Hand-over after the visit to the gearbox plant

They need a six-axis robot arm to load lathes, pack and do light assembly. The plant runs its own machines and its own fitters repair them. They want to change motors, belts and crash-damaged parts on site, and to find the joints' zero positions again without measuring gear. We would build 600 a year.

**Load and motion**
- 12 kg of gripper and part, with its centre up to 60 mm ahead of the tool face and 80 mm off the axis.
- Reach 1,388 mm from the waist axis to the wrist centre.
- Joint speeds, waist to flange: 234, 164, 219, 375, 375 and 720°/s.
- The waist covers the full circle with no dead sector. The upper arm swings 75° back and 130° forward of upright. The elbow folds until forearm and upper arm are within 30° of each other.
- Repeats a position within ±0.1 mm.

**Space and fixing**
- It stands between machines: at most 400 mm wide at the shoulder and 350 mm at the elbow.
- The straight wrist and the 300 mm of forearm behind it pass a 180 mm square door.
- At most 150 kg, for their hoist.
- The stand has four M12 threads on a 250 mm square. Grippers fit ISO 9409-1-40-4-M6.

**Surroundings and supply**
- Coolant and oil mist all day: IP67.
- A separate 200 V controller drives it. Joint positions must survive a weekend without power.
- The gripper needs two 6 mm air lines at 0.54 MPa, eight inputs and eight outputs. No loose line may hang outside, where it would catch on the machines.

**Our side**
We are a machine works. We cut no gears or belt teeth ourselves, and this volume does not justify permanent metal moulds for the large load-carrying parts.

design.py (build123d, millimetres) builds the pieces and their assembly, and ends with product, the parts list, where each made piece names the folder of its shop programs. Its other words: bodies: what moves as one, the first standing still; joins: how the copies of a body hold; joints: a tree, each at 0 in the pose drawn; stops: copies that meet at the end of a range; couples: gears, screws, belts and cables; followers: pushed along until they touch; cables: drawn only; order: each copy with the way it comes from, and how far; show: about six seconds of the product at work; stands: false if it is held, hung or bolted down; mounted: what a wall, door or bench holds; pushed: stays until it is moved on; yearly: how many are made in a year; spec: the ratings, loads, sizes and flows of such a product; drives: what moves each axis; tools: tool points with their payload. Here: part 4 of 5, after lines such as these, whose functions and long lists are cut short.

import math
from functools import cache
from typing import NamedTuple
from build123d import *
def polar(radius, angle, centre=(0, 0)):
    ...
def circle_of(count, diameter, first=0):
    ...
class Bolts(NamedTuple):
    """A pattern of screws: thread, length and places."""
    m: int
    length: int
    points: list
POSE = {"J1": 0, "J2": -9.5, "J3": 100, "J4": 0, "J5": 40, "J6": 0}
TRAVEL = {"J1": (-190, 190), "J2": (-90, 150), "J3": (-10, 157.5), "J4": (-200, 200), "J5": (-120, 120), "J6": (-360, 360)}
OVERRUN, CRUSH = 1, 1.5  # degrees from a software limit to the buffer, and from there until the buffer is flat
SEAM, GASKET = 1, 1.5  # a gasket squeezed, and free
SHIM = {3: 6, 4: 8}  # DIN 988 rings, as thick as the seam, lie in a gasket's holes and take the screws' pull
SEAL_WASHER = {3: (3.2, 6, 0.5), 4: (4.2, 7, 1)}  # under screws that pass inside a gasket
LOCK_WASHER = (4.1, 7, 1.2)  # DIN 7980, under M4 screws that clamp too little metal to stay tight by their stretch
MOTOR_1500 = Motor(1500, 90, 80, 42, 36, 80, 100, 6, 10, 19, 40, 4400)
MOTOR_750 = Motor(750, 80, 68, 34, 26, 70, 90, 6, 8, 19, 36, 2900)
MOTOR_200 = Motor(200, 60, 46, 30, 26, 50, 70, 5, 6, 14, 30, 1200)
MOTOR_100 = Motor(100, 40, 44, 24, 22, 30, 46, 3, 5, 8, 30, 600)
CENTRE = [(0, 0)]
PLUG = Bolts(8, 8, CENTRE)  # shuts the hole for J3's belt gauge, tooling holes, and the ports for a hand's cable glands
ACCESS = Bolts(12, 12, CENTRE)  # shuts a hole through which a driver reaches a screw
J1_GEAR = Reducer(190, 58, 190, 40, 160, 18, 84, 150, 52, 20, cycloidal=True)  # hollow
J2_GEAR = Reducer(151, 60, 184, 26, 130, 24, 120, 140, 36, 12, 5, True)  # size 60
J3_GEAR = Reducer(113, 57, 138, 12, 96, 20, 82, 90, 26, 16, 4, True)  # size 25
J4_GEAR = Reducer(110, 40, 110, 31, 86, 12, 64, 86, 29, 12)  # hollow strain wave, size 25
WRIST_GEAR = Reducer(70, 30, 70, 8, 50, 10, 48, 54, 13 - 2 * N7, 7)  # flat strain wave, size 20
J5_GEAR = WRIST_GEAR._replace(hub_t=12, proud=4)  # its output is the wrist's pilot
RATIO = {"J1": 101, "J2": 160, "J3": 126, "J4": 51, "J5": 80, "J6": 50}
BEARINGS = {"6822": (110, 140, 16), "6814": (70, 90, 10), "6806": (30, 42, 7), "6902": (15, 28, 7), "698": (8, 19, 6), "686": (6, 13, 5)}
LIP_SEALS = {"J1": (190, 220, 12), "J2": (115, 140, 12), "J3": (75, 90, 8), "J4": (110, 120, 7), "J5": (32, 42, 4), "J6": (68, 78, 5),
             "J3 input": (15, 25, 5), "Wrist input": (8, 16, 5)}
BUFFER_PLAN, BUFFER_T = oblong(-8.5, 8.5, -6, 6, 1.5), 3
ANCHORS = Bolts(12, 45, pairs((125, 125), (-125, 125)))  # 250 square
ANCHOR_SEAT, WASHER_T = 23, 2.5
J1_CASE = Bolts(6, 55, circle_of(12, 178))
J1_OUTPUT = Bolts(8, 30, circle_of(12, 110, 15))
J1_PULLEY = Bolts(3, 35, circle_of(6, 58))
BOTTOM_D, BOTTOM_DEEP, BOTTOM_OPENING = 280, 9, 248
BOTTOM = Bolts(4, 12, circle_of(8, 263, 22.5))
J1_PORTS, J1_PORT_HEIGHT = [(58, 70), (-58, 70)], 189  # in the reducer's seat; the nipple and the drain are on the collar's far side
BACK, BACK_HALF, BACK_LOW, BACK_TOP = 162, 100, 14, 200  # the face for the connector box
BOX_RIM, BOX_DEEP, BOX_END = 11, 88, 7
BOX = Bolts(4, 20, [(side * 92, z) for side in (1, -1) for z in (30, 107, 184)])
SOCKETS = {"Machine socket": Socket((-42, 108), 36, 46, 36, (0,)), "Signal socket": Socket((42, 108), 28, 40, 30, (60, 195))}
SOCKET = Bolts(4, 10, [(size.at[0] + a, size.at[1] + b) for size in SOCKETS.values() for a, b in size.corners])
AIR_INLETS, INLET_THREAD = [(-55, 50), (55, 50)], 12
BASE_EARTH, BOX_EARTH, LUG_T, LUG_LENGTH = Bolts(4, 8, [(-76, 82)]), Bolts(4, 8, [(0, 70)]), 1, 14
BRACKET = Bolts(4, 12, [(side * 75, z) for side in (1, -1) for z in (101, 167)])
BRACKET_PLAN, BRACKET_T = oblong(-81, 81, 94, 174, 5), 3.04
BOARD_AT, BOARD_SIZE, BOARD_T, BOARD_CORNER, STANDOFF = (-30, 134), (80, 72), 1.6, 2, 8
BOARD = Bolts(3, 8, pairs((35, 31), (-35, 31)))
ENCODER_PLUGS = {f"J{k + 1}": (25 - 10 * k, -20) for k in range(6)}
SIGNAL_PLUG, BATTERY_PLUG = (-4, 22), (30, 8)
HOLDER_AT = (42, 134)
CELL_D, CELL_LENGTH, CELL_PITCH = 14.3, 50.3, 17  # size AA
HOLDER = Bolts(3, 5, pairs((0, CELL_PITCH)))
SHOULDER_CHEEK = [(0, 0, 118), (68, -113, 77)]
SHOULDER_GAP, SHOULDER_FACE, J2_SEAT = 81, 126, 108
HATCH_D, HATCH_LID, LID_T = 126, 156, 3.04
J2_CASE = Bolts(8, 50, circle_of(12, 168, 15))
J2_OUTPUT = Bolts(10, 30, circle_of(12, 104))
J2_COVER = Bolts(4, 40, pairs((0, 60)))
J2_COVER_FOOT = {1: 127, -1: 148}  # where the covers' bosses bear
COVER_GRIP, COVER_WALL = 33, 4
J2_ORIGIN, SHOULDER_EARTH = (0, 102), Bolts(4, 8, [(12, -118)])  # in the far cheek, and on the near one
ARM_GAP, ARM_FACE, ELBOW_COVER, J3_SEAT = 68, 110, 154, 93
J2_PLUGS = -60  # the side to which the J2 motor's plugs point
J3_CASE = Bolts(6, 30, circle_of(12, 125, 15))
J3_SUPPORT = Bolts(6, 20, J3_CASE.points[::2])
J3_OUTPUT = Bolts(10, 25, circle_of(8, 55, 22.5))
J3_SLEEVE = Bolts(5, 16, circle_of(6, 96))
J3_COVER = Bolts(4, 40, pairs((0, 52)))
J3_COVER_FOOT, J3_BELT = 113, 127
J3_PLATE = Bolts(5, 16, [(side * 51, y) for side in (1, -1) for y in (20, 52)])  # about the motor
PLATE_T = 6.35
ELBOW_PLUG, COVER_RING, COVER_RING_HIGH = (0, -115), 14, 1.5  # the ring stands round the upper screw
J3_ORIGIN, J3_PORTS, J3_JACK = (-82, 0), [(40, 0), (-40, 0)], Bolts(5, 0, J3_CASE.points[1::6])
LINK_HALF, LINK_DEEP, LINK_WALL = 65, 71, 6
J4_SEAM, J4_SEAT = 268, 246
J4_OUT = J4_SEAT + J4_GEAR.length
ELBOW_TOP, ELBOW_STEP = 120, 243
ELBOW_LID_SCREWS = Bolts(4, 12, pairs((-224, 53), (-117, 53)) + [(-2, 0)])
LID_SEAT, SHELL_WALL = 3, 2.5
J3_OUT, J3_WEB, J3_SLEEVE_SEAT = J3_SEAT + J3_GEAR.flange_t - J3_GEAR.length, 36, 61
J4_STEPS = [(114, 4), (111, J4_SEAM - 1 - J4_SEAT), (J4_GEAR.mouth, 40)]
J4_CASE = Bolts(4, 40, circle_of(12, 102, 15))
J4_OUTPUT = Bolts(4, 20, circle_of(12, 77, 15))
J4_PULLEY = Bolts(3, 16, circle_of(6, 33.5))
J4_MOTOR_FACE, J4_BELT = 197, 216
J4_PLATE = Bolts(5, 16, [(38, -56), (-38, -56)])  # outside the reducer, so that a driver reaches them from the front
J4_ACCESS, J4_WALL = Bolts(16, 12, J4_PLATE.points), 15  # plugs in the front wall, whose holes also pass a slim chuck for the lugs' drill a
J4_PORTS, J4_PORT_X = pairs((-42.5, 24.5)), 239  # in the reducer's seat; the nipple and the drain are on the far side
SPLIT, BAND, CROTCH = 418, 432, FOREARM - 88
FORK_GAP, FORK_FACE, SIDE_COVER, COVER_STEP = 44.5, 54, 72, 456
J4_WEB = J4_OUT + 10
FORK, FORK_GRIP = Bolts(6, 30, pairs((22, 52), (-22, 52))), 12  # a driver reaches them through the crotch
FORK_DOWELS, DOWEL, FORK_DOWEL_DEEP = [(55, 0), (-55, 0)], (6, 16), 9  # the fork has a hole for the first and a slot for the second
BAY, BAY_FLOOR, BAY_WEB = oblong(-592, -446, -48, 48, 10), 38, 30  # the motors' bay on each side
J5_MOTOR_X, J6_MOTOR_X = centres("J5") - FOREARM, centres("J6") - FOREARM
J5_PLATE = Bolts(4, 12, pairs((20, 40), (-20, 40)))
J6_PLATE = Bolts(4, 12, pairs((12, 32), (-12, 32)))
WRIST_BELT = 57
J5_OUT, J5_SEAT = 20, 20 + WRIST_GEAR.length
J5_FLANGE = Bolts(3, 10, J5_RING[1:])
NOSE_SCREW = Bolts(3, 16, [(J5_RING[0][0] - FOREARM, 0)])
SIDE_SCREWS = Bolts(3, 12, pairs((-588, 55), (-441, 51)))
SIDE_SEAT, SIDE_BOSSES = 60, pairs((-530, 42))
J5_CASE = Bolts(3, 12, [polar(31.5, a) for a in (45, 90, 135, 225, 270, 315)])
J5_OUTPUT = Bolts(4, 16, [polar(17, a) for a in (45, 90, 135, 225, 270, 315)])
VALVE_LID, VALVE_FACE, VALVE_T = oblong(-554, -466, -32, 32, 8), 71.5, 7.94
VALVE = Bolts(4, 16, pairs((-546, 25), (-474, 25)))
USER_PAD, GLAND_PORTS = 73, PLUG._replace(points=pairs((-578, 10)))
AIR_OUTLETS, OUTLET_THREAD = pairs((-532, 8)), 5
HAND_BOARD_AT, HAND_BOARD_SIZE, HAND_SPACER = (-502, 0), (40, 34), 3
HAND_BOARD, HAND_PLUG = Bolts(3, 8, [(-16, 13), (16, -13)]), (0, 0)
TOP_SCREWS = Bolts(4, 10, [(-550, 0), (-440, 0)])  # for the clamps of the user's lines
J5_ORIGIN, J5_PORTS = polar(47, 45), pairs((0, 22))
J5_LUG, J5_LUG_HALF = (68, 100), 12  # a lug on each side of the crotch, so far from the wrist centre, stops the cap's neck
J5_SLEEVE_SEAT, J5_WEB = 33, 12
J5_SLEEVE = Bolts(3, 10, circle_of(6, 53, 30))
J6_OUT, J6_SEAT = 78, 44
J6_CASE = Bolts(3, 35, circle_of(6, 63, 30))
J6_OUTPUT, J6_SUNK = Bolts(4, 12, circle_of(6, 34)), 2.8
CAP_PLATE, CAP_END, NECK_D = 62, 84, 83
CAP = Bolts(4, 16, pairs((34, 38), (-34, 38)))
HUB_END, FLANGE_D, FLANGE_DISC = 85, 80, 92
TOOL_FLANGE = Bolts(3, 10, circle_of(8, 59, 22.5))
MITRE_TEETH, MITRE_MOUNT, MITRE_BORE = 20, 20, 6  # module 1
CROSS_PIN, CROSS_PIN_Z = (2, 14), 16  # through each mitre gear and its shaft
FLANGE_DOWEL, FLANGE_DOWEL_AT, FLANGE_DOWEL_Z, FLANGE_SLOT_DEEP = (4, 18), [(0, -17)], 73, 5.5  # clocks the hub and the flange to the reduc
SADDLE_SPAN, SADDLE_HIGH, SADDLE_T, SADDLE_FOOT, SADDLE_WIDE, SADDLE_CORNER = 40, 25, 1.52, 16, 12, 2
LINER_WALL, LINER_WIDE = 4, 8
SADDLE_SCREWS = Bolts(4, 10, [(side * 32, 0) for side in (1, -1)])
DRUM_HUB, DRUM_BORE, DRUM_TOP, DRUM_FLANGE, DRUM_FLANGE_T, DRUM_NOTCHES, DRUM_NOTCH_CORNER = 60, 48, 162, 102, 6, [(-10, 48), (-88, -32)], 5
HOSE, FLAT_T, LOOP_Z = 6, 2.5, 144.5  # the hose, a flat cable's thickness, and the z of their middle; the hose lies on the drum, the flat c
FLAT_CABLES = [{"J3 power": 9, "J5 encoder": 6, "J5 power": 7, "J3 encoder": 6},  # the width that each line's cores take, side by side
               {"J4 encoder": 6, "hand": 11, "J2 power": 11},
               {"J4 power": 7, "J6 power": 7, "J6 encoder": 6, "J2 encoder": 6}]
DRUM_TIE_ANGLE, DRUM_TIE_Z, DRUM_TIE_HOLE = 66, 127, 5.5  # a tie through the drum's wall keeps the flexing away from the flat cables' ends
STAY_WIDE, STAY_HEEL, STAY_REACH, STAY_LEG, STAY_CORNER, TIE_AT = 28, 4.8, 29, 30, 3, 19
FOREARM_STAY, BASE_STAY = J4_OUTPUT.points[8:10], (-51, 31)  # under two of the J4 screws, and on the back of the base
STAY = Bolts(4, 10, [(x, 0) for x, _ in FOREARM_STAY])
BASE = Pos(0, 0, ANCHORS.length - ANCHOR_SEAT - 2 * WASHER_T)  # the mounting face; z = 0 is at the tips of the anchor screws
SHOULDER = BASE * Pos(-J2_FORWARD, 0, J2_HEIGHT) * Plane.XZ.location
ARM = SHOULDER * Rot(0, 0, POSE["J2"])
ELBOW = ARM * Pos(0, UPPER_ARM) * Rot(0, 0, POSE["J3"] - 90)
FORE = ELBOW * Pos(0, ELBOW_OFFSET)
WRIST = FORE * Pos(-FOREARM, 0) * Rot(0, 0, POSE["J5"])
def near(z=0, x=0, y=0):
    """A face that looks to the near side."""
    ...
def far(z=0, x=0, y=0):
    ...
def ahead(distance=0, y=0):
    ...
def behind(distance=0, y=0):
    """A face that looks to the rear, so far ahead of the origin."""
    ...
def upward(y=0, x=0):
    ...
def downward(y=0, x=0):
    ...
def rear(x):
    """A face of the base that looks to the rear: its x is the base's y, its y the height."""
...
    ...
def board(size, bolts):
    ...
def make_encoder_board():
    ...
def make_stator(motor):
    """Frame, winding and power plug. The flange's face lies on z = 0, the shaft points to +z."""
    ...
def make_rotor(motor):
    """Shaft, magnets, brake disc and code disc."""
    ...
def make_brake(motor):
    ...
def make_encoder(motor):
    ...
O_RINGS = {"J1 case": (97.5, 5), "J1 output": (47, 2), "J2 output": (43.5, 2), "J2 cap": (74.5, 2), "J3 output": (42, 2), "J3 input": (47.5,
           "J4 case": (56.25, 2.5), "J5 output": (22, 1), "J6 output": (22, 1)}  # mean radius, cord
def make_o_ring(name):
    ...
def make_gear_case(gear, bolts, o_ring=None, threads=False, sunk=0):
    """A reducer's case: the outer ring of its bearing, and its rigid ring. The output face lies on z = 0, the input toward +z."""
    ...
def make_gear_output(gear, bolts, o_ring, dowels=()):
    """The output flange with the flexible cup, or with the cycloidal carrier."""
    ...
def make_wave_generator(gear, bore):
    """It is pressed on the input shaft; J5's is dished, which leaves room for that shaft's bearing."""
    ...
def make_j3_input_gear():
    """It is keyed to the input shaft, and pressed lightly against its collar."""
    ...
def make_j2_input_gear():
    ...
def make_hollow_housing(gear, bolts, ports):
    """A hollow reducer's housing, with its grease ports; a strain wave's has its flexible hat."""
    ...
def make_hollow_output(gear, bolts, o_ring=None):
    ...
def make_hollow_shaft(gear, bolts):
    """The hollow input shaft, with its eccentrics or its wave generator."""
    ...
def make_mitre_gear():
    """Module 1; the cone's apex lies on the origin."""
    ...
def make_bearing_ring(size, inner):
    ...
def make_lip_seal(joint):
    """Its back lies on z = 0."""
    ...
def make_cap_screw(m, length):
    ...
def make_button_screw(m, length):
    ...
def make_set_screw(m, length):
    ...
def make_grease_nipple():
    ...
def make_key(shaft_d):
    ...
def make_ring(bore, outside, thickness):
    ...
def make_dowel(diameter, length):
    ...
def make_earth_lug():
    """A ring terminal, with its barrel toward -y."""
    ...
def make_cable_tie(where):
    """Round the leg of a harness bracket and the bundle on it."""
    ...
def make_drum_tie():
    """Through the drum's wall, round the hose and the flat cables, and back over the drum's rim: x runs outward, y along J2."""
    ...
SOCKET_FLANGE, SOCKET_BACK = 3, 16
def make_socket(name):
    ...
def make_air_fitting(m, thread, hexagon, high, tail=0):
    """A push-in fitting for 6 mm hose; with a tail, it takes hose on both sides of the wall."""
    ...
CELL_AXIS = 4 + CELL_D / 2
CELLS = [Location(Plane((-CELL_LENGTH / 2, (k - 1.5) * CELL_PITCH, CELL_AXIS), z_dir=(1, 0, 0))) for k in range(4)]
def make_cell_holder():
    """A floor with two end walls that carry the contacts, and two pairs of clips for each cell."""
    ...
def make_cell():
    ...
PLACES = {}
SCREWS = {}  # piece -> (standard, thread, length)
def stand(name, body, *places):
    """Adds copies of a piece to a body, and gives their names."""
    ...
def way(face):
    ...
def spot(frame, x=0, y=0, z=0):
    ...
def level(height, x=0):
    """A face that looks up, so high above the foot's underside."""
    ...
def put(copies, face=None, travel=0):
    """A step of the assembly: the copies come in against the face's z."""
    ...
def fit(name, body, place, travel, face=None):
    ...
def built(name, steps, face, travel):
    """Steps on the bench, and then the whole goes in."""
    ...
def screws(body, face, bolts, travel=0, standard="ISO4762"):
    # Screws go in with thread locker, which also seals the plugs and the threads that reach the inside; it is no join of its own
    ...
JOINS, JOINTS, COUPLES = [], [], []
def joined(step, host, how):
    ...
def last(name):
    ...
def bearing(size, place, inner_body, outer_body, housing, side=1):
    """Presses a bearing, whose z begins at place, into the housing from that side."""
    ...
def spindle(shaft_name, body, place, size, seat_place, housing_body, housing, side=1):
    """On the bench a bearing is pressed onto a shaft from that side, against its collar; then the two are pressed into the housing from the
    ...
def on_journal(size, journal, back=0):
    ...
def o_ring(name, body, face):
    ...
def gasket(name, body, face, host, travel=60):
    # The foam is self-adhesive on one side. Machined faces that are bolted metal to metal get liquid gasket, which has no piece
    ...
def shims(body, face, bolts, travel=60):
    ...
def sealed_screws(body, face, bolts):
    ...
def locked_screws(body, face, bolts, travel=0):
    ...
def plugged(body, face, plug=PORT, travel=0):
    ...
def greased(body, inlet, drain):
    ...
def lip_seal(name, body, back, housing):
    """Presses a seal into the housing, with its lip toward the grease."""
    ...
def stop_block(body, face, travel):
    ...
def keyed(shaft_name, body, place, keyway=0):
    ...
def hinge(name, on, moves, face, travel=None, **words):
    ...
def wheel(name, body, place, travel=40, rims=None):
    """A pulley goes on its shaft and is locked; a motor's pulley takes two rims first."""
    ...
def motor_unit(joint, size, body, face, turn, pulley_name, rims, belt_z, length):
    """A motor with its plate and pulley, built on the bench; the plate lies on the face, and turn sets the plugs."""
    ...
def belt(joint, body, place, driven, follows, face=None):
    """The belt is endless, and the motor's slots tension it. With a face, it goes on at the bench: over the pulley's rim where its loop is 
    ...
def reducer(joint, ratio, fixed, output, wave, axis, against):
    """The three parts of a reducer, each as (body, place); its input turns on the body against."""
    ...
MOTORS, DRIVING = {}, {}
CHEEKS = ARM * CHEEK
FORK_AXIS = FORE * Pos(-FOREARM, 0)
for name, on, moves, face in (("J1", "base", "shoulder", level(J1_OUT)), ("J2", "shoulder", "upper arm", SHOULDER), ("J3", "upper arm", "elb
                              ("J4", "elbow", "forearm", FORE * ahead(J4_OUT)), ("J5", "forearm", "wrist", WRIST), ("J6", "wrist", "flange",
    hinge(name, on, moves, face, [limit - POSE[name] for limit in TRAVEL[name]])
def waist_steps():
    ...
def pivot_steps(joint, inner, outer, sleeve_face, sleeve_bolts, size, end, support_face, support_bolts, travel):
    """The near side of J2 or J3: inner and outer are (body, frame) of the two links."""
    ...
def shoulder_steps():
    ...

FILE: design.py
def elbow_steps():
    side, motor_face = CHEEKS * far(), ARM * J3_MOTOR
    steps = [fit("Elbow", "elbow", ELBOW, 230, ELBOW * upward())]
    cartridge = [put(stand("J3 input housing", "upper arm", side)), *spindle("J3 input shaft", "J3 input", side, "6902", side * near(J3_BEARINGS[0]), "upper arm", "J3 input housing-1"),
                 {**lip_seal("J3 input", "upper arm", side * near(INPUT_SEALS["J3 input shaft"]) * FLIP, "J3 input housing-1"), "travel": 40},
                 bearing("6902", side * near(J3_BEARINGS[1]), "J3 input", "upper arm", "J3 input housing-1"), keyed("J3 input shaft", "J3 input", side, 1)]
    for back in (0, 1):
        on_journal("6902", "J3 input shaft-1", back)
    gear = [reducer("J3", -RATIO["J3"], ("upper arm", CHEEKS * far(J3_OUT)), ("elbow", ELBOW * far(J3_OUT)), ("J3 input", CHEEKS * far(J3_OUT)), side, "upper arm"),
            o_ring("J3 output", "elbow", ELBOW * near(-J3_OUT)), o_ring("J3 input", "upper arm", CHEEKS * far(J3_BACK))]
    JOINS.append(["J3 reducer input gear-1", "J3 input shaft-1", "press"])
    steps += built("J3 gear", gear + built("J3 cartridge", cartridge, side, 40), side, 90)
    steps += [screws("upper arm", CHEEKS * far(J3_COVER_FOOT), J3_CASE), screws("elbow", ELBOW * near(-J3_WEB), J3_OUTPUT, 190)]
    steps += pivot_steps("J3", ("elbow", ELBOW), ("upper arm", CHEEKS), J3_SLEEVE_SEAT + FLANGE_T, J3_SLEEVE, "6814", J3_BEARING_END, J3_SEAT + FLANGE_T, J3_SUPPORT, 80)
    steps += [*greased("upper arm", *[CHEEKS * far(J3_COVER_FOOT, *point) for point in J3_PORTS]), plugged("upper arm", ARM * J3_ORIGIN_FACE)]
    steps += [keyed("J3 input shaft", "J3 input", side), *wheel("J3 pulley", "J3 input", CHEEKS * far(J3_BELT))]
    steps += built("J3 motor", motor_unit("J3", MOTOR_750, "upper arm", motor_face, 180, "Large motor pulley", "Large rim", J3_BELT - ARM_FACE, 14), side, 150)
    steps += [screws("upper arm", motor_face * near(PLATE_T), J3_PLATE), belt("J3", "upper arm", CHEEKS * far(J3_BELT) * Rot(0, 0, 90), "J3 pulley-1", "J3 input")]
    for stop in J3_STOPS:
        steps += stop_block("elbow", ELBOW * stop, 90)
    return steps


def forearm_steps():
    front, gear = FORE * ahead(), FORE * behind(J4_OUT)
    motor_face, stay = FORE * ahead(J4_MOTOR_FACE, -J4_DROP), FORE * ahead(J4_WEB, FOREARM_STAY[0][1])
    drive = motor_unit("J4", MOTOR_200, "elbow", motor_face, 0, "Small motor pulley", "Small rim", J4_BELT - J4_MOTOR_FACE, 12)
    steps = built("J4 motor", drive + [belt("J4", "elbow", FORE * ahead(J4_BELT) * Rot(0, 0, -90), "J4 pulley-1", "J4 input", front)], FORE * upward(), 170)
    steps.append(screws("elbow", FORE * ahead(J4_MOTOR_FACE + PLATE_T), J4_PLATE, 100))
    steps += built("J4 gear", [
        reducer("J4", RATIO["J4"], ("elbow", gear), ("forearm", gear), ("J4 input", gear), front, "elbow"),
        fit("J4 pulley", "J4 input", FORE * ahead(J4_BELT), 30, gear),
        screws("J4 input", FORE * behind(J4_BELT + PULLEYS["J4 pulley"].low), J4_PULLEY),
        fit("J4 cable tube", "forearm", FORE * ahead(J4_OUT), 90)], front, 80)
    steps += [
        screws("elbow", FORE * ahead(J4_SEAT + J4_GEAR.flange_t), J4_CASE),
        plugged("elbow", FORE * ahead(J4_SEAM - 1), J4_ACCESS),  # once the belt is set
        joined(fit("O-ring 110x2.5", "elbow", FORE * ahead(J4_SEAM - 1 - J4_STEPS[0][1] + O_RINGS["J4 case"][1] / 2), 40), "Elbow-1", "press"),
        *greased("elbow", *[ELBOW * face for face in J4_PORT_FACES]),
        *built("forearm tube", [
            put(stand("Forearm tube", "forearm", FORE)),
            joined(put(stand("Dowel", "forearm", *[FORE * ahead(SPLIT - DOWEL[1] / 2) * Pos(*point) for point in FORK_DOWELS]), front, 30), "Forearm tube-1", "press"),
            lip_seal("J4", "forearm", FORE * ahead(J4_SEAM + 1.5), "Forearm tube-1")], front, 40),
        screws("forearm", FORE * ahead(J4_WEB), J4_OUTPUT._replace(points=[point for point in J4_OUTPUT.points if point not in FOREARM_STAY]), 160),
        {"put": stand("Harness bracket", "forearm", stay), "path": [[10 * v for v in way(front)], [15 * v for v in way(FORE * upward())], [130 * v for v in way(front)]]},
        screws("forearm", stay * near(SADDLE_T), STAY._replace(length=J4_OUTPUT.length), 160), tied("forearm", "forearm", stay),
        fit("Forearm fork", "forearm", FORE, 30, front),
        screws("forearm", FORE * ahead(SPLIT + FORK_GRIP), FORK, 330), plugged("forearm", FORE * CROTCH_FACE, ACCESS._replace(points=FORK.points))]
    return steps + [joined(fit("Buffer", "forearm", FORE * stop * Pos(-J5_LUG[0] - BUFFER_PLAN[1][0] - BUFFER_PLAN[1][2], 0), 15), "Forearm fork-1", "glue") for stop in J5_STOPS]


def mitre(shaft_name, body, place):
    gear, pin = fit("Mitre gear", body, place, 25, place * FLIP), fit("Cross pin", body, place * radial_face(-CROSS_PIN[1] / 2, CROSS_PIN_Z), 20)
    for host in ("Mitre gear", shaft_name):
        joined(pin, last(host), "press")
    return [gear, pin]


def wrist_steps():
    nose, side, cross = WRIST * ahead(), FORK_AXIS * far(), WRIST * Rot(0, 0, 180 / MITRE_TEETH)
    steps = [fit("Wrist housing", "wrist", WRIST, 140, FORE * ahead())]
    # J5: the reducer on the far side
    cover = [put(stand("J5 input cover", "forearm", side)), *spindle("J5 input shaft", "J5 input", side, "698", side * near(J5_BEARING), "forearm", "J5 input cover-1"),
             lip_seal("Wrist input", "forearm", side * near(INPUT_SEALS["J5 input shaft"]) * FLIP, "J5 input cover-1")]
    on_journal("698", "J5 input shaft-1")
    # The wave generator is pressed on the shaft first, which leaves the cup open for an anvil behind the tail bearing
    *rings, wave = reducer("J5", RATIO["J5"], ("forearm", side * near(J5_OUT)), ("wrist", WRIST * far(J5_OUT)), ("J5 input", side * near(J5_OUT)), side, "forearm")["put"]
    gear = [put(rings), bearing("686", side * near(J5_TAIL_BEARING), "J5 input", "wrist", "J5 reducer output-1", -1), *built("J5 cartridge", cover + [put([wave], side * FLIP, 30)], side, 40),
            screws("forearm", side * near(FORK_FACE), J5_CASE), o_ring("J5 output", "wrist", WRIST * near(-J5_OUT))]
    on_journal("686", "J5 input shaft-1")
    JOINS.append(["J5 reducer wave generator-1", "J5 input shaft-1", "press"])
    steps += built("J5 gear", gear, side, 60)
    steps += [screws("forearm", side * near(FORK_FACE), J5_FLANGE), screws("wrist", WRIST * near(-J5_WEB), J5_OUTPUT, 110),
              *greased("forearm", *[FORK_AXIS * far(FORK_FACE, *point) for point in J5_PORTS]), plugged("forearm", FORK_AXIS * far(FORK_FACE, *J5_ORIGIN))]
    # The J6 cross shaft runs in the J5 sleeve on the near side
    sleeve = [put(stand("J5 sleeve", "wrist", WRIST)), lip_seal("Wrist input", "wrist", WRIST * near(INPUT_SEALS["J6 cross shaft"]) * FLIP, "J5 sleeve-1"),
              *spindle("J6 cross shaft", "J6 cross shaft", cross, "698", WRIST * near(CROSS_BEARINGS[1]), "wrist", "J5 sleeve-1", -1),
              bearing("698", WRIST * near(CROSS_BEARINGS[0]), "J6 cross shaft", "wrist", "J5 sleeve-1", -1), *mitre("J6 cross shaft", "J6 cross shaft", cross)]
    for back in (0, 1):
        on_journal("698", "J6 cross shaft-1", back)
    steps += built("J5 pivot", sleeve, WRIST, 70) + [screws("wrist", WRIST * near(J5_SLEEVE_SEAT + 5), J5_SLEEVE, 50)]
    start = J5_BEARING_END - BEARINGS["6806"][2]
    steps += built("J5 support bearing", [
        put(stand("J5 support", "forearm", FORK_AXIS)), bearing("6806", FORK_AXIS * near(start), "wrist", "forearm", "J5 support-1", -1),
        lip_seal("J5", "forearm", FORK_AXIS * near(start - LIP_SEALS["J5"][2]), "J5 support-1")], FORE, 40)
    steps.append(screws("forearm", FORK_AXIS * near(FORK_FACE), J5_FLANGE))
    # J6: cartridge and reducer from the front. Here too the wave generator goes on its shaft first, so that an anvil reaches into the cup behind the dowel
    at = WRIST * behind(J6_OUT)
    *rings, wave = reducer("J6", -RATIO["J6"], ("wrist", at), ("flange", at), ("J6 input", at), nose, "wrist")["put"]
    cartridge = [put(stand("J6 input housing", "wrist", nose)), *spindle("J6 input shaft", "J6 input", nose, "698", nose * near(J6_BEARINGS[1]), "wrist", "J6 input housing-1", -1),
                 bearing("698", nose * near(J6_BEARINGS[0]), "J6 input", "wrist", "J6 input housing-1", -1), put([wave], nose, 30), *mitre("J6 input shaft", "J6 input", nose)]
    for back in (0, 1):
        on_journal("698", "J6 input shaft-1", back)
    gear = [put(rings), joined(fit("Flange dowel", "flange", nose * near(FLANGE_DOWEL_Z, *FLANGE_DOWEL_AT[0]), 20), "J6 reducer output-1", "press"),
            *built("J6 cartridge", cartridge, at, 30), o_ring("J6 output", "flange", nose * near(J6_OUT))]
    JOINS.append(["J6 reducer wave generator-1", "J6 input shaft-1", "press"])
    hinge("J6 cross shaft", "wrist", "J6 cross shaft", WRIST)
    COUPLES.append({"follows": "J6 cross shaft", "drive": "J6 input", "ratio": -1, "between": ["Mitre gear-1", "Mitre gear-2"]})
    steps += built("J6 gear", gear, nose, 70)
    steps += [screws("wrist", nose * near(J6_OUT - WRIST_GEAR.proud - 3.2), J6_CASE), *greased("wrist", WRIST * WRIST_INLET, WRIST * WRIST_DRAIN),
              fit("Output hub", "flange", nose, 25), screws("flange", nose * near(HUB_END - J6_SUNK), J6_OUTPUT)]
    steps += built("nose", [put(stand("Wrist cap", "wrist", nose)), lip_seal("J6", "wrist", nose * near(CAP_END - 0.5) * FLIP, "Wrist cap-1")], nose, 50)
    steps += [screws("wrist", nose * near(CAP_PLATE), CAP, 45), fit("Tool flange", "flange", nose, 20), screws("flange", nose * near(FLANGE_DISC - 3.2), TOOL_FLANGE)]
    # The two wrist motors and their belts
    for joint, size, x, face, bolts, turn, name, length, shaft_name, shaft_body, shaft_place in (
            ("J5", MOTOR_200, J5_MOTOR_X, far, J5_PLATE, -90, "Small motor pulley", 12, "J5 input shaft", "J5 input", side),
            ("J6", MOTOR_100, J6_MOTOR_X, near, J6_PLATE, 0, "J6 motor pulley", 10, "J6 cross shaft", "J6 cross shaft", cross)):
        steps += [keyed(shaft_name, shaft_body, shaft_place), *wheel("Wrist pulley", shaft_body, shaft_place * near(WRIST_BELT))]
        # The J6 belt drives a shaft on the J5 axis, so the J6 motor also turns 20/21 of a turn for each turn of J5; its couple counts the turns of J6 only
        driven, at = last("Wrist pulley"), FORE * face(BAY_FLOOR, x)
        steps += built(f"{joint} motor", motor_unit(joint, size, "forearm", at, turn, name, "Small rim", WRIST_BELT - BAY_FLOOR, length), at, 130)
        steps += [screws("forearm", at * near(PLATE_T), bolts, 45), belt(joint, "forearm", FORK_AXIS * face(WRIST_BELT), driven, shaft_body)]
    return steps


def earthed(lug, screw, body="base"):
    return [fit("Earth lug", body, lug, 20), screws(body, lug * near(LUG_T), screw._replace(points=CENTRE))]


def tied(where, body, place, host="Harness bracket"):
    return joined({"put": stand(f"Cable tie {where}", body, place), "in_place": "tied"}, last(host), "tie")


BOX_FACE = BASE * rear(BACK + SEAM + BOX_DEEP)
BASE_LUG, BOX_LUG = BASE * rear(BACK) * Pos(*BASE_EARTH.points[0]), BOX_FACE * Pos(*BOX_EARTH.points[0], -BOX_END) * FLIP
SHOULDER_LUG = SHOULDER * near(SHOULDER_FACE, *SHOULDER_EARTH.points[0]) * Rot(0, 0, 90)
ENCODER_BOARD = BASE * rear(BACK + STANDOFF) * Pos(*BOARD_AT)
CELL_HOLDER = BASE * rear(BACK + BRACKET_T) * Pos(*HOLDER_AT)
VALVE_INSIDE = FORE * upward(-VALVE_FACE - SEAM)
HAND_BOARD_FACE = VALVE_INSIDE * near(HAND_SPACER, *HAND_BOARD_AT)
INLET, OUTLET = (INLET_THREAD, 7, 14, 9, 9), (OUTLET_THREAD, 3, 9, 14)  # thread and its length, hexagon, height, tail

def closing_steps():
    back, bottom = BASE * rear(BACK), level(BOTTOM_DEEP) * FLIP
    steps = earthed(SHOULDER_LUG, SHOULDER_EARTH, "shoulder")
    for body, face in (("shoulder", SHOULDER * J2_SADDLE), ("upper arm", ARM * J3_SADDLE)):
        steps += [fit("Saddle liner", body, face * UPRIGHT * near(-LINER_WIDE / 2), 40, face), fit("Saddle", body, face, 40), screws(body, face * near(SADDLE_T), SADDLE_SCREWS, 50)]
        JOINS.append([last("Saddle liner"), last("Saddle"), "glue"])
    steps.append(tied("drum", "upper arm", ARM * Rot(0, 0, DRUM_TIE_ANGLE) * UPRIGHT, "J2 cable drum"))
    stay = back * near(SADDLE_T, *BASE_STAY)
    steps += [fit("Harness bracket", "base", stay * Rot(0, 180, 0), 45, back), screws("base", stay, STAY), tied("base", "base", stay * Rot(0, 180, 0)), *earthed(BASE_LUG, BASE_EARTH)]
    # Board, cells and connector box
    steps += built("battery unit", [
        put(stand("Board bracket", "base", back)),
        joined(put(stand("Stand-off", "base", *spaced(back * Pos(*BOARD_AT), BOARD)), back * FLIP, 20), "Board bracket-1", "press"),
        fit("Encoder board", "base", ENCODER_BOARD, 20), screws("base", ENCODER_BOARD * near(BOARD_T), BOARD),
        fit("Cell holder", "base", CELL_HOLDER, 20), screws("base", CELL_HOLDER * near(2), HOLDER, standard="ISO7380"),
        joined(put(stand("Cell", "base", *[CELL_HOLDER * cell for cell in CELLS]), back, 30), "Cell holder-1", "snap")], back, 40)
    steps += [*locked_screws("base", back * near(BRACKET_T), BRACKET, 45), gasket("Box gasket", "base", back, "Base-1"), shims("base", back, BOX)]
    steps += built("box", [
        put(stand("Connector box", "base", back * near(SEAM))),
        *[fit(name, "base", BOX_FACE * Pos(*size.at), 30) for name, size in SOCKETS.items()],
        *locked_screws("base", BOX_FACE * near(SOCKET_FLANGE), SOCKET), *earthed(BOX_LUG, BOX_EARTH),
        put(stand("Air inlet", "base", *[BOX_FACE * Pos(*point) for point in AIR_INLETS]), back, 30)], back, 60)
    steps += [screws("base", back * near(SEAM + BOX_RIM), BOX, 110), gasket("Bottom gasket", "base", bottom, "Base-1"), shims("base", bottom, BOTTOM),
              fit("Bottom plate", "base", bottom * near(SEAM), 30), screws("base", bottom * near(SEAM + LID_T), BOTTOM)]
    # Covers, near and far
    for side, face, turn in ((1, near, 0), (-1, far, 180)):
        rim, grip = SHOULDER * face(SHOULDER_FACE + SEAM), J2_COVER_FOOT[side] + COVER_GRIP
        mirrored = 0 if side > 0 else -2 * math.degrees(math.atan2(SHOULDER_CHEEK[1][1], SHOULDER_CHEEK[1][0]))
        steps += [gasket("Shoulder cover gasket", "shoulder", SHOULDER * face(SHOULDER_FACE) * Rot(0, 0, mirrored), "Shoulder-1"),
                  fit(f"Shoulder cover {face.__name__}", "shoulder", rim, 70), *sealed_screws("shoulder", SHOULDER * face(grip), J2_COVER)]
        rim = CHEEKS * face(ARM_FACE) * Rot(0, 0, turn)
        steps += [gasket("Elbow cover gasket", "upper arm", rim, "Upper arm-1"), fit("Elbow cover", "upper arm", rim * near(SEAM), 60),
                  *sealed_screws("upper arm", CHEEKS * face(J3_COVER_FOOT + COVER_GRIP), J3_COVER),
                  plugged("upper arm", rim * near(ELBOW_COVER - ARM_FACE), PLUG._replace(points=[ELBOW_PLUG]))]
        steps += [gasket("Forearm cover gasket", "forearm", FORE * face(FORK_FACE), "Forearm fork-1"), shims("forearm", FORE * face(FORK_FACE), SIDE_SCREWS),
                  fit("Forearm cover", "forearm", FORE * face(SIDE_RIM), 40), screws("forearm", FORE * face(SIDE_SEAT), SIDE_SCREWS), *sealed_screws("forearm", FORE * face(SIDE_SEAT), NOSE_SCREW)]
    top, outside = ELBOW * upward(ELBOW_TOP), FORE * downward(-VALVE_FACE - SEAM - VALVE_T)
    steps += [gasket("Elbow lid gasket", "elbow", top, "Elbow-1"), shims("elbow", top, ELBOW_LID_SCREWS),
              fit("Elbow lid", "elbow", top * near(SEAM), 40), screws("elbow", top * near(SEAM + LID_SEAT), ELBOW_LID_SCREWS, standard="ISO7380"),
              gasket("Valve bay gasket", "forearm", FORE * downward(-VALVE_FACE), "Forearm fork-1"), shims("forearm", FORE * downward(-VALVE_FACE), VALVE),
              plugged("forearm", FORE * upward(USER_PAD - 0.3), GLAND_PORTS), screws("forearm", FORE * upward(LINK_DEEP), TOP_SCREWS, standard="ISO7380")]
    steps += built("valve bay", [
        put(stand("Valve bay lid", "forearm", VALVE_INSIDE * near(-VALVE_T))),
        put(stand("Air outlet", "forearm", *[VALVE_INSIDE * Pos(*point) for point in AIR_OUTLETS]), VALVE_INSIDE, 20),
        plugged("forearm", outside * near(0.1), Bolts(OUTLET_THREAD, 5, AIR_OUTLETS)),  # they plug the air ports until a hand is piped
        put(stand("Spacer", "forearm", *spaced(VALVE_INSIDE * Pos(*HAND_BOARD_AT), HAND_BOARD)), VALVE_INSIDE, 20),
        fit("Hand board", "forearm", HAND_BOARD_FACE, 25), screws("forearm", HAND_BOARD_FACE * near(BOARD_T), HAND_BOARD)], outside, 40)
    steps.append(screws("forearm", outside, VALVE, standard="ISO7380"))
    # On site
    for side in (1, -1):
        row, path = ANCHORS._replace(points=[(x, y) for x, y in ANCHORS.points if y * side > 0]), [[0, 0, 55], [0, 80 * side, 0]]
        steps += [{"put": stand(name, "base", *spaced(level(ANCHOR_SEAT + k * WASHER_T), row)), "path": path} for k, name in enumerate(("Anchor washer", "Anchor lock washer"))]
        steps.append({"put": screws("base", level(ANCHOR_SEAT + 2 * WASHER_T), row)["put"], "path": path})
    return steps


ORDER = waist_steps() + shoulder_steps() + elbow_steps() + forearm_steps() + wrist_steps() + closing_steps()
ANCHOR_SCREWS = [f"Cap screw M{ANCHORS.m}x{ANCHORS.length}-{k + 1}" for k in range(len(ANCHORS.points))]


# ======== The harness
# Fourteen lines lie in three rows. The bundle twists in the hollow axes of J1, J3 and J4. At J2 it rolls in a U between the cover and the drum, which keeps its length and its bends over the whole range.
# For that U the cables' round jackets end past the J2 saddle and begin again over the drum's flange. The cores go on uncut, and from the loop's start to the drum's tie
# they are laminated side by side in PTFE into three continuous-flex flat cables, which are greased and roll each by itself.
# The bundle is tied in the base, on the drum and in the forearm, and strapped in rubber beside J2 and J3; through the elbow it lies free, so that J3 and J4 share its length.

LINE_PITCH, EASY_BEND, HARD_BEND = 6.1, 25, 31
ROW = LINE_PITCH * math.sqrt(0.75)
LOOP_WALL, LOOP_START, LOOP_TURN = 107, -10, 227  # the loop's outside, along the cover's wall, and the angles of its start and, with J2 at its forward stop, of its turn
JACKET_END, JACKET_START = 10, J2_BEARING_END + 2  # past the saddle, and over the drum's flange
DIVE_START, J2_DIVE, DIVE_R, RING_R, RING_TOP, RING_LOW = 60, 16, 40, 39, 72, 62  # between two angles the bundle dives into the drum's notch, and then it fans out beside the motor's brake


def course(stations):
    """Joins stations (body, point, bend radius, and perhaps the way that the rows run) by arcs; gives for each its points (body, place, heading, across)."""
    out, across = [], Vector(0.3, 0.5, 0.8)
    for k, (body, at, radius, *rows) in enumerate(stations):
        before = (at - stations[k - 1][1] if k else stations[1][1] - at).normalized()
        after = (stations[k + 1][1] - at).normalized() if k + 1 < len(stations) else before
        across = rows[0] if rows else across
        across, angle = (across - before * before.dot(across)).normalized(), before.get_angle(after)
        if angle < 0.5:
            out.append([(body, at, before, across)])
            continue
        turn, steps = Axis((0, 0, 0), before.cross(after)), math.ceil(angle / 46)
        spoke = before.cross(turn.direction) * radius
        centre = at - before * radius * math.tan(math.radians(angle / 2)) - spoke
        out.append([(body, centre + spoke.rotate(turn, a), before.rotate(turn, a), across.rotate(turn, a)) for a in (angle * step / steps for step in range(steps + 1))])
        across = out[-1][-1][3]
    return out


def along(frame, angle=0):
    return (frame * Rot(0, 0, angle)).x_axis.direction


BUNDLE_MIDDLE, BASE_RUN = SADDLE_HIGH / 2, (BASE_STAY[0], BASE_STAY[1] + STAY_REACH + 17)
LOWER = {
    "box": ("base", spot(BASE, BACK - 4, *BASE_RUN), 0, Vector(0, 0, -1)),
    "past the J1 motor": ("base", spot(BASE, 14, *BASE_RUN), EASY_BEND),
    "under J1": ("base", spot(BASE, 0, 0, BASE_RUN[1]), HARD_BEND),
    "over J1": ("shoulder", spot(BASE, 0, 0, 294), EASY_BEND, along(BASE, 138)),
    "tunnel": ("shoulder", spot(SHOULDER, 82, -156, 55), HARD_BEND),
    "tunnel mouth": ("shoulder", spot(SHOULDER, 82, -156, SHOULDER_FACE + BUNDLE_MIDDLE), EASY_BEND),
    "J2 saddle": ("shoulder", spot(SHOULDER * J2_SADDLE, 1, SADDLE_WIDE / 2, BUNDLE_MIDDLE), 0, along(SHOULDER, 180))}
UPPER = {
    "hub": ("upper arm", spot(ARM, *polar(RING_R + EASY_BEND, J2_DIVE), RING_LOW - EASY_BEND), 0, along(ARM, J2_DIVE - 90)),
    "foot of the arm": ("upper arm", spot(ARM, *polar(98, J2_DIVE), RING_LOW - EASY_BEND), HARD_BEND),
    "top of the arm": ("upper arm", spot(CHEEKS, -24, -325, 41), HARD_BEND, along(CHEEKS, -34)),
    "window": ("upper arm", spot(CHEEKS, -24, -185, 41), EASY_BEND),
    "window mouth": ("upper arm", spot(CHEEKS, -24, -185, ARM_FACE + BUNDLE_MIDDLE), EASY_BEND, along(CHEEKS)),
    "J3 saddle": ("upper arm", spot(ARM * J3_SADDLE, 0, 10, BUNDLE_MIDDLE), HARD_BEND),
    "past the cover's boss": ("upper arm", spot(CHEEKS, -24, -48, ARM_FACE + BUNDLE_MIDDLE + 2), HARD_BEND),
    "J3 sleeve": ("upper arm", spot(CHEEKS, 0, 4, ARM_FACE + BUNDLE_MIDDLE + 4), EASY_BEND, along(CHEEKS, -25)),
    "elbow": ("elbow", spot(ELBOW, 0, 0, 6), HARD_BEND),
    "over the J4 motor": ("elbow", spot(FORE, -100), HARD_BEND),
    "before J4": ("elbow", spot(FORE, -150), 0, -FORE.z_axis.direction),
    "past J4": ("forearm", spot(FORE, -J4_OUT - 40), 0)}
LOWER_POINTS, UPPER_POINTS = (dict(zip(stations, course(list(stations.values())))) for stations in (LOWER, UPPER))


def traced(body, frame, curve, shares):
    """Points (body, place, heading) on a curve that is given from 0 to 1."""
    return [(body, spot(frame, *curve(t)), (spot(frame, *curve(t + 0.001)) - spot(frame, *curve(t - 0.001))).normalized()) for t in shares]


def lanes():
    """Each line's place in the loop: how far its middle is from the drum and from the loop's outside, and its z."""
    out = {f"air {k + 1}": (HOSE / 2, LOOP_Z + side * LINE_PITCH / 2) for k, side in enumerate((-1, 1))}
    for layer, widths in enumerate(FLAT_CABLES):
        edge = LOOP_Z - sum(widths.values()) / 2
        for name, wide in widths.items():
            out[name] = HOSE + (layer + 0.5) * FLAT_T, edge + wide / 2
            edge += wide
    return out


def j2_loop(name, radius, angle):
    """On edge round the cover, through the U, back round the drum to its tie, and down to that place over a notch."""
    off, z = lanes()[name]
    outer, inner = LOOP_WALL - off, DRUM_HUB / 2 + off
    turn = LOOP_TURN - (TRAVEL["J2"][1] + OVERRUN + CRUSH - POSE["J2"]) * inner / (inner + outer)
    middle, wound = polar((outer + inner) / 2, turn), turn - POSE["J2"] - DIVE_START

    def dive(t):
        around, down = math.sin(t * math.pi / 2), 1 - math.cos(t * math.pi / 2)
        return *polar(inner + (radius - inner) * around ** 3, DIVE_START + (angle - DIVE_START) * around), z + (JACKET_START - z) * down
    return (traced("shoulder", SHOULDER, lambda t: (*polar(outer, LOOP_START + (turn - LOOP_START) * t), z), (0, 0.2, 0.4, 0.6, 0.8))
            + traced("shoulder", SHOULDER, lambda t: (*polar((outer - inner) / 2, turn + 180 * t, middle), z), (0, 0.25, 0.5, 0.75, 1))
            + traced("shoulder", SHOULDER, lambda t: (*polar(inner, turn - wound * t), z), [0.2])
            + traced("upper arm", ARM, lambda t: (*polar(inner, DIVE_START + wound * (1 - t)), z), [0.6])
            + traced("upper arm", ARM, dive, (0, 0.25, 0.5, 0.75, 1)))


def j2_ring(slot):
    """Fanned out and flat beside the J2 motor, and then outward into the hub."""
    def curve(t):
        fan, angle = 1 - max(t, 0), max(t, 0) * math.pi / 2
        bend = EASY_BEND + slot[1] * (ROW + fan * (LINE_PITCH / 2 - ROW))
        r, aside = RING_R + EASY_BEND - bend * math.cos(angle), slot[0] * LINE_PITCH * (1 + fan * (math.sqrt(3) - 1))
        return *polar(r, J2_DIVE - math.degrees(aside / r)), RING_LOW - bend * math.sin(angle) - min(t, 0) * (RING_TOP - RING_LOW)
    return traced("upper arm", ARM, curve, (-1, 0.5))


def slotted(groups, slot):
    return {name: [(body, at + across * slot[0] * LINE_PITCH + heading.cross(across) * slot[1] * ROW, heading) for body, at, heading, across in points] for name, points in groups.items()}


def plug(joint, side, *offsets):
    """The way into a motor's power plug (side -1) or encoder plug (side 1), by offsets from its middle in the motor's frame."""
    size, body, place, _ = MOTORS[joint]
    middle = place * Pos(0.12 * side * size.square, 0.425 * size.square, -size.stator - 0.1 * size.square)
    return [(body, spot(middle, *offset)) for offset in offsets]


def on(body, frame, *points):
    return [(body, spot(frame, *point)) for point in points]


def socket_pin(socket, x, y, run=24):
    face = BOX_FACE * Pos(*SOCKETS[f"{socket} socket"].at) * Pos(x, y, -SOCKET_BACK)
    return on("base", face, (0, 0, -run), (0, 0, 0))


def board_plug(point, run):
    return on("base", ENCODER_BOARD * Pos(*point) * near(BOARD_T), (0, 0, run), (0, 0, 0))


def lead(d, way_points):
    return [point[:3] for bend in course([(body, at, 3.2 * d) for body, at in way_points]) for point in bend]


def cable(d, finish, points):
    return {"d": d, "finish": finish, "through": [[body, [round(v, 2) for v in at], [round(v, 3) for v in heading]] for body, at, heading in points]}


def onward(point, run):
    body, at, heading = point
    return body, at + heading * run, heading


def line(name, d, finish, slot, start, leaves, end, dive=None):
    """A line in its slot of the bundle (along the row, row). Start and end are (straight run, way points), seen from the bundle.
    A line of the flat cables comes as three lengths, end to end: round, flat with its thickness as d, and round."""
    groups = slotted(LOWER_POINTS, slot)
    if name in lanes():
        radius = DIVE_R - slot[1] * ROW
        loop = j2_loop(name, radius, dive or J2_DIVE - math.degrees(slot[0] * LINE_PITCH / radius))
        loop.insert(0, onward(groups["J2 saddle"][-1], JACKET_END))
        groups |= {"J2 drum": loop + [onward(loop[-1], 2 * DRUM_FLANGE_T)], "J2 ring": j2_ring(slot), **slotted(UPPER_POINTS, slot)}
    inside = [point for group in list(groups)[:list(groups).index(leaves) + 1] for point in groups[group]]
    first, final = [lead(d, [(body, at), (body, at + heading * sign * run), *rest])[1:] for (body, at, heading), sign, (run, rest) in ((inside[0], -1, start), (inside[-1], 1, end))]
    points = [(body, at, -heading) for body, at, heading in first[::-1]] + inside + final
    if not any(name in widths for widths in FLAT_CABLES):
        return [cable(d, finish, points)]
    return [cable(d, finish, points[:points.index(loop[0]) + 1]), cable(FLAT_T, "white plastic", loop), cable(d, finish, points[points.index(loop[-1]):])]


def harness():
    power, signal, air, earth = "black rubber", "dark grey plastic", "#3b78c8 plastic", "#9ab82a plastic"
    pins = {joint: socket_pin("Machine", *point) for joint, point in zip(("J1", "J6", "J3", "J4", "J5", "J2"), circle_of(6, 22, 0))}
    inlets = [on("base", BOX_FACE * Pos(*point), (0, 0, -38), (0, 0, -INLET[1] - INLET[4])) for point in AIR_INLETS]
    outlets = [on("forearm", FORE, (-400, -38.5, -y), (x, -38.5, -y), (x, OUTLET[3] - VALVE_FACE - SEAM, -y)) for x, y in AIR_OUTLETS]
    terminal = -CELL_LENGTH / 2 - 1.2

    def board(joint, run):
        return run + 2, board_plug(ENCODER_PLUGS[joint], run + 18)

    def cell_lead(colour, x, y, pin):
        return cable(1.6, colour, lead(1.6, on("base", CELL_HOLDER, (x, y, CELL_AXIS + 4), (x, y, 26)) + board_plug((BATTERY_PLUG[0], BATTERY_PLUG[1] + pin), 19.4)))

    return [
        cable(6.5, power, lead(6.5, pins["J1"][::-1] + plug("J1", -1, (0, 45, 0), (0, 5, 0)))),
        cable(4.5, signal, lead(4.5, board_plug(ENCODER_PLUGS["J1"], 30)[::-1] + plug("J1", 1, (0, 86, 0), (0, 5, 0)))),
        *line("J2 power", 7.5, power, (2.15, 0), (30, pins["J2"]), "J2 drum", (12, plug("J2", -1, (0, 0, -25), (0, 0, -9))), J2_PLUGS - 12),
        *line("J2 encoder", 4.5, signal, (1.5, -1), board("J2", 16), "J2 drum", (6, plug("J2", 1, (0, 0, -48), (0, 0, -38))), J2_PLUGS + 16),
        *line("J3 power", 6.5, power, (-1.6, 1), (20, pins["J3"]), "top of the arm", (15, plug("J3", -1, (0, 24, 0), (0, 5, 0)))),
        *line("J3 encoder", 4.5, signal, (1.5, 1), board("J3", 36), "top of the arm", (30, plug("J3", 1, (0, 20, -20), (0, 5, -20)))),
        *line("J4 power", 5, power, (-1.5, -1), (26, pins["J4"]), "elbow", (12, plug("J4", -1, (0, 0, -46), (0, 0, -6)))),
        *line("J4 encoder", 4.5, signal, (-2, 0), board("J4", 30), "elbow", (10, plug("J4", 1, (0, 0, -50), (0, 0, -29)))),
        *line("J5 power", 5, power, (1, 0), (26, pins["J5"]), "past J4", (60, plug("J5", -1, (0, 30, 0), (0, 4, 0)))),
        *line("J5 encoder", 4.5, signal, (-1, 0), board("J5", 24), "past J4", (20, plug("J5", 1, (0, 40, -6), (0, 4, -6)))),
        *line("J6 power", 5, power, (-0.5, -1), (20, pins["J6"]), "past J4", (15, on("forearm", FORE, (-400, 39, -2)) + plug("J6", -1, (0, 22, 0), (0, 2.5, 0)))),
        *line("J6 encoder", 4.5, signal, (0.5, -1), board("J6", 20), "past J4", (15, on("forearm", FORE, (-400, 36, -14)) + plug("J6", 1, (0, 20, -10), (0, 2.5, -10)))),
        *line("hand", 6, signal, (0, 0), (20, socket_pin("Signal", 0, -6)), "past J4", (45, on("forearm", FORE, (-440, -38, 0)) + on("forearm", HAND_BOARD_FACE * Pos(*HAND_PLUG), (0, 0, 30.5), (0, 0, BOARD_T)))),
        *line("air 2", HOSE, air, (0.5, 1), (20, inlets[1]), "past J4", (15, outlets[0])),
        *line("air 1", HOSE, air, (-0.5, 1), (20, inlets[0]), "past J4", (15, outlets[1])),
        cable(7, signal, lead(7, socket_pin("Signal", 0, 5, 20)[::-1] + board_plug(SIGNAL_PLUG, 20))),
        cable(3, earth, lead(3, on("base", BASE_LUG, (0, -LUG_LENGTH, 2), (0, -32, 2), (0, -32, 44)) + socket_pin("Machine", -2, -2))),
        cable(3, earth, lead(3, on("base", BOX_LUG, (0, -LUG_LENGTH, 2), (0, -28, 2), (-12, -38, 36)) + socket_pin("Machine", 2, 2))),
        *line("earth", 3, earth, (-2.5, 1), (14, socket_pin("Machine", -2, 2)), "tunnel mouth", (12, on("shoulder", SHOULDER_LUG, (0, -28, 2), (0, -LUG_LENGTH, 2)))),
        *[cell_lead("red plastic", terminal, cell.position.Y, 2 * k - 4) for k, cell in enumerate(CELLS)], cell_lead("black plastic", -terminal, 2 * CELL_PITCH - 2, 4)]


def copies(name, piece):
    return [place * piece for _, place in PLACES[name]]


def standard_screw(name):
    standard, m, length = SCREWS[name]
    return copies(name, {"ISO4762": make_cap_screw, "ISO7380": make_button_screw, "ISO4026": make_set_screw}[standard](m, length))


if __name__ == "__main__":
    assembly = Compound(children=[
        *copies("Base", make_base()),  # Base
        *copies("J1 reducer case", make_hollow_housing(J1_GEAR, J1_CASE, [(x, -y) for x, y in J1_PORTS])),  # J1 reducer case
        *copies("J1 reducer output", make_hollow_output(J1_GEAR, J1_OUTPUT, "J1 output")),  # J1 reducer output
        *copies("J1 reducer eccentric shaft", make_hollow_shaft(J1_GEAR, J1_PULLEY)),  # J1 reducer eccentric shaft
        *copies("J1 pulley", make_j1_pulley()),  # J1 pulley
        *copies("J1 cable tube", make_j1_cable_tube()),  # J1 cable tube
        *copies("O-ring 92x2", make_o_ring("J1 output")),  # O-ring 92x2
        *copies("O-ring 190x5", make_o_ring("J1 case")),  # O-ring 190x5
        *copies("Motor 750 W stator", make_stator(MOTOR_750)),  # Motor 750 W stator
        *copies("Motor 750 W rotor", make_rotor(MOTOR_750)),  # Motor 750 W rotor
        *copies("Motor 750 W brake", make_brake(MOTOR_750)),  # Motor 750 W brake
        *copies("Motor 750 W encoder", make_encoder(MOTOR_750)),  # Motor 750 W encoder
        *copies("J1 motor plate", make_j1_motor_plate()),  # J1 motor plate
        *copies("J1 motor pulley", make_j1_motor_pulley()),  # J1 motor pulley
        *copies("Large motor pulley", make_large_motor_pulley()),  # Large motor pulley
        *copies("Large rim", make_large_rim()),  # Large rim
        *copies("J1 belt", make_belt("J1")),  # J1 belt
        *copies("Grease nipple", make_grease_nipple()),  # Grease nipple
        *copies("J1 dog", make_j1_dog()),  # J1 dog
        *copies("Shoulder", make_shoulder()),  # Shoulder
        *copies("J1 lip seal", make_lip_seal("J1")),  # J1 lip seal
        *copies("Hatch gasket", make_hatch_gasket()),  # Hatch gasket
        *copies("Shim M4", make_ring(4.1, SHIM[4], SEAM)),  # Shim M4
        *copies("Hatch lid", make_hatch_lid()),  # Hatch lid
        *copies("Upper arm", make_upper_arm()),  # Upper arm
        *copies("J2 reducer case", make_gear_case(J2_GEAR, J2_CASE, "J2 cap")),  # J2 reducer case
        *copies("J2 reducer output", make_gear_output(J2_GEAR, J2_OUTPUT, "J2 output")),  # J2 reducer output
        *copies("J2 reducer input gear", make_j2_input_gear()),  # J2 reducer input gear
        *copies("O-ring 85x2", make_o_ring("J2 output")),  # O-ring 85x2
        *copies("O-ring 147x2", make_o_ring("J2 cap")),  # O-ring 147x2
        *copies("Motor 1500 W stator", make_stator(MOTOR_1500)),  # Motor 1500 W stator
        *copies("Motor 1500 W rotor", make_rotor(MOTOR_1500)),  # Motor 1500 W rotor
        *copies("Motor 1500 W brake", make_brake(MOTOR_1500)),  # Motor 1500 W brake
        *copies("Motor 1500 W encoder", make_encoder(MOTOR_1500)),  # Motor 1500 W encoder
        *copies("J2 grease cap", make_j2_grease_cap()),  # J2 grease cap
        *copies("J2 sleeve", make_j2_sleeve()),  # J2 sleeve
        *copies("J2 support", make_j2_support()),  # J2 support
        *copies("Bearing 6822 outer ring", make_bearing_ring("6822", inner=False)),  # Bearing 6822 outer ring
        *copies("Bearing 6822 inner ring", make_bearing_ring("6822", inner=True)),  # Bearing 6822 inner ring
        *copies("J2 lip seal", make_lip_seal("J2")),  # J2 lip seal
        *copies("J2 cable drum", make_j2_cable_drum()),  # J2 cable drum
        *copies("Stop block", make_stop_block()),  # Stop block
        *copies("Buffer", make_buffer()),  # Buffer
        *copies("Elbow", make_elbow()),  # Elbow
        *copies("J3 input housing", make_j3_input_housing()),  # J3 input housing
        *copies("Bearing 6902 outer ring", make_bearing_ring("6902", inner=False)),  # Bearing 6902 outer ring
        *copies("Bearing 6902 inner ring", make_bearing_ring("6902", inner=True)),  # Bearing 6902 inner ring
        *copies("J3 input shaft", make_j3_input_shaft()),  # J3 input shaft
        *copies("J3 input lip seal", make_lip_seal("J3 input")),  # J3 input lip seal
        *copies("Key 5x16", make_key(14)),  # Key 5x16
        *copies("J3 reducer case", make_gear_case(J3_GEAR, J3_CASE, "J3 input")),  # J3 reducer case
        *copies("J3 reducer output", make_gear_output(J3_GEAR, J3_OUTPUT, "J3 output")),  # J3 reducer output
        *copies("J3 reducer input gear", make_j3_input_gear()),  # J3 reducer input gear
        *copies("O-ring 82x2", make_o_ring("J3 output")),  # O-ring 82x2
        *copies("O-ring 93.5x1.5", make_o_ring("J3 input")),  # O-ring 93.5x1.5
        *copies("J3 sleeve", make_j3_sleeve()),  # J3 sleeve
        *copies("J3 support", make_j3_support()),  # J3 support
        *copies("Bearing 6814 outer ring", make_bearing_ring("6814", inner=False)),  # Bearing 6814 outer ring
        *copies("Bearing 6814 inner ring", make_bearing_ring("6814", inner=True)),  # Bearing 6814 inner ring
        *copies("J3 lip seal", make_lip_seal("J3")),  # J3 lip seal
        *copies("J3 pulley", make_j3_pulley()),  # J3 pulley
        *copies("J3 motor plate", make_j3_motor_plate()),  # J3 motor plate
        *copies("J3 belt", make_belt("J3")),  # J3 belt
        *copies("Motor 200 W stator", make_stator(MOTOR_200)),  # Motor 200 W stator
        *copies("Motor 200 W rotor", make_rotor(MOTOR_200)),  # Motor 200 W rotor
        *copies("Motor 200 W brake", make_brake(MOTOR_200)),  # Motor 200 W brake
        *copies("Motor 200 W encoder", make_encoder(MOTOR_200)),  # Motor 200 W encoder
        *copies("J4 motor plate", make_j4_motor_plate()),  # J4 motor plate
        *copies("Small motor pulley", make_small_motor_pulley()),  # Small motor pulley
        *copies("Small rim", make_small_rim()),  # Small rim
        *copies("J4 reducer case", make_hollow_housing(J4_GEAR, J4_CASE, [(-x, y) for x, y in J4_PORTS])),  # J4 reducer case
        *copies("J4 reducer output", make_hollow_output(J4_GEAR, J4_OUTPUT)),  # J4 reducer output
        *copies("J4 reducer wave generator", make_hollow_shaft(J4_GEAR, J4_PULLEY)),  # J4 reducer wave generator
        *copies("J4 pulley", make_j4_pulley()),  # J4 pulley
        *copies("J4 cable tube", make_j4_cable_tube()),  # J4 cable tube
        *copies("J4 belt", make_belt("J4")),  # J4 belt
        *copies("O-ring 110x2.5", make_o_ring("J4 case")),  # O-ring 110x2.5
        *copies("J4 lip seal", make_lip_seal("J4")),  # J4 lip seal
        *copies("Forearm tube", make_forearm_tube()),  # Forearm tube
        *copies("Harness bracket", make_harness_bracket()),  # Harness bracket
        *copies("Cable tie forearm", make_cable_tie("forearm")),  # Cable tie forearm
        *copies("Dowel", make_dowel(*DOWEL)),  # Dowel
        *copies("Forearm fork", make_forearm_fork()),  # Forearm fork
        *copies("Wrist housing", make_wrist_housing()),  # Wrist housing
        *copies("J5 input cover", make_j5_input_cover()),  # J5 input cover
        *copies("Bearing 698 outer ring", make_bearing_ring("698", inner=False)),  # Bearing 698 outer ring
        *copies("Bearing 698 inner ring", make_bearing_ring("698", inner=True)),  # Bearing 698 inner ring
        *copies("J5 input shaft", make_j5_input_shaft()),  # J5 input shaft
        *copies("Wrist input lip seal", make_lip_seal("Wrist input")),  # Wrist input lip seal
        *copies("Key 3x10", make_key(8)),  # Key 3x10
        *copies("J5 reducer case", make_gear_case(J5_GEAR, J5_CASE, threads=True)),  # J5 reducer case
        *copies("J5 reducer output", make_gear_output(J5_GEAR, J5_OUTPUT, "J5 output")),  # J5 reducer output
        *copies("J5 reducer wave generator", make_wave_generator(J5_GEAR, 8)),  # J5 reducer wave generator
        *copies("Bearing 686 outer ring", make_bearing_ring("686", inner=False)),  # Bearing 686 outer ring
        *copies("Bearing 686 inner ring", make_bearing_ring("686", inner=True)),  # Bearing 686 inner ring
        *copies("O-ring 43x1", make_o_ring("J5 output")),  # O-ring 43x1
        *copies("J5 sleeve", make_j5_sleeve()),  # J5 sleeve
        *copies("J6 cross shaft", make_j6_cross_shaft()),  # J6 cross shaft
        *copies("Mitre gear", make_mitre_gear()),  # Mitre gear
        *copies("Cross pin", make_dowel(*CROSS_PIN)),  # Cross pin
        *copies("J5 support", make_j5_support()),  # J5 support
        *copies("Bearing 6806 outer ring", make_bearing_ring("6806", inner=False)),  # Bearing 6806 outer ring
        *copies("Bearing 6806 inner ring", make_bearing_ring("6806", inner=True)),  # Bearing 6806 inner ring
        *copies("J5 lip seal", make_lip_seal("J5")),  # J5 lip seal

        *copies("J6 input housing", make_j6_input_housing()),  # J6 input housing
        *copies("J6 input shaft", make_j6_input_shaft()),  # J6 input shaft
        *copies("J6 reducer case", make_gear_case(WRIST_GEAR, J6_CASE, sunk=3.2)),  # J6 reducer case
        *copies("J6 reducer output", make_gear_output(WRIST_GEAR, J6_OUTPUT, "J6 output", FLANGE_DOWEL_AT)),  # J6 reducer output
        *copies("J6 reducer wave generator", make_wave_generator(WRIST_GEAR, 8)),  # J6 reducer wave generator
        *copies("Output hub", make_output_hub()),  # Output hub
        *copies("Flange dowel", make_dowel(*FLANGE_DOWEL)),  # Flange dowel
        *copies("Wrist cap", make_wrist_cap()),  # Wrist cap
        *copies("J6 lip seal", make_lip_seal("J6")),  # J6 lip seal
        *copies("Tool flange", make_tool_flange()),  # Tool flange
        *copies("Wrist pulley", make_wrist_pulley()),  # Wrist pulley
        *copies("J5 motor plate", make_j5_motor_plate()),  # J5 motor plate
        *copies("J5 belt", make_belt("J5")),  # J5 belt
        *copies("Motor 100 W stator", make_stator(MOTOR_100)),  # Motor 100 W stator
        *copies("Motor 100 W rotor", make_rotor(MOTOR_100)),  # Motor 100 W rotor
        *copies("Motor 100 W brake", make_brake(MOTOR_100)),  # Motor 100 W brake
        *copies("Motor 100 W encoder", make_encoder(MOTOR_100)),  # Motor 100 W encoder
        *copies("J6 motor plate", make_j6_motor_plate()),  # J6 motor plate
        *copies("J6 motor pulley", make_j6_motor_pulley()),  # J6 motor pulley
        *copies("J6 belt", make_belt("J6")),  # J6 belt
        *copies("Saddle", make_saddle()),  # Saddle
        *copies("Saddle liner", make_saddle_liner()),  # Saddle liner
        *copies("Cable tie drum", make_drum_tie()),  # Cable tie drum
        *copies("Cable tie base", make_cable_tie("base")),  # Cable tie base
        *copies("Earth lug", make_earth_lug()),  # Earth lug
        *copies("Board bracket", make_board_bracket()),  # Board bracket
        *copies("Stand-off", make_ring(3, 4.2, STANDOFF)),  # Stand-off
        *copies("Encoder board", make_encoder_board()),  # Encoder board
        *copies("Cell holder", make_cell_holder()),  # Cell holder
        *copies("Cell", make_cell()),  # Cell
        *copies("Lock washer M4", make_ring(*LOCK_WASHER)),  # Lock washer M4
        *copies("Box gasket", make_box_gasket()),  # Box gasket
        *copies("Connector box", make_connector_box()),  # Connector box
        *copies("Machine socket", make_socket("Machine socket")),  # Machine socket
        *copies("Signal socket", make_socket("Signal socket")),  # Signal socket
        *copies("Air inlet", make_air_fitting(*INLET)),  # Air inlet
        *copies("Bottom gasket", make_bottom_gasket()),  # Bottom gasket
        *copies("Bottom plate", make_bottom_plate()),  # Bottom plate
        *copies("Shoulder cover gasket", make_shoulder_cover_gasket()),  # Shoulder cover gasket
        *copies("Shoulder cover near", make_shoulder_cover_near()),  # Shoulder cover near
        *copies("Sealing washer M4", make_ring(*SEAL_WASHER[4])),  # Sealing washer M4
        *copies("Elbow cover gasket", make_elbow_cover_gasket()),  # Elbow cover gasket
        *copies("Elbow cover", make_elbow_cover()),  # Elbow cover
        *copies("Forearm cover gasket", make_forearm_cover_gasket()),  # Forearm cover gasket
        *copies("Shim M3", make_ring(3.1, SHIM[3], SEAM)),  # Shim M3
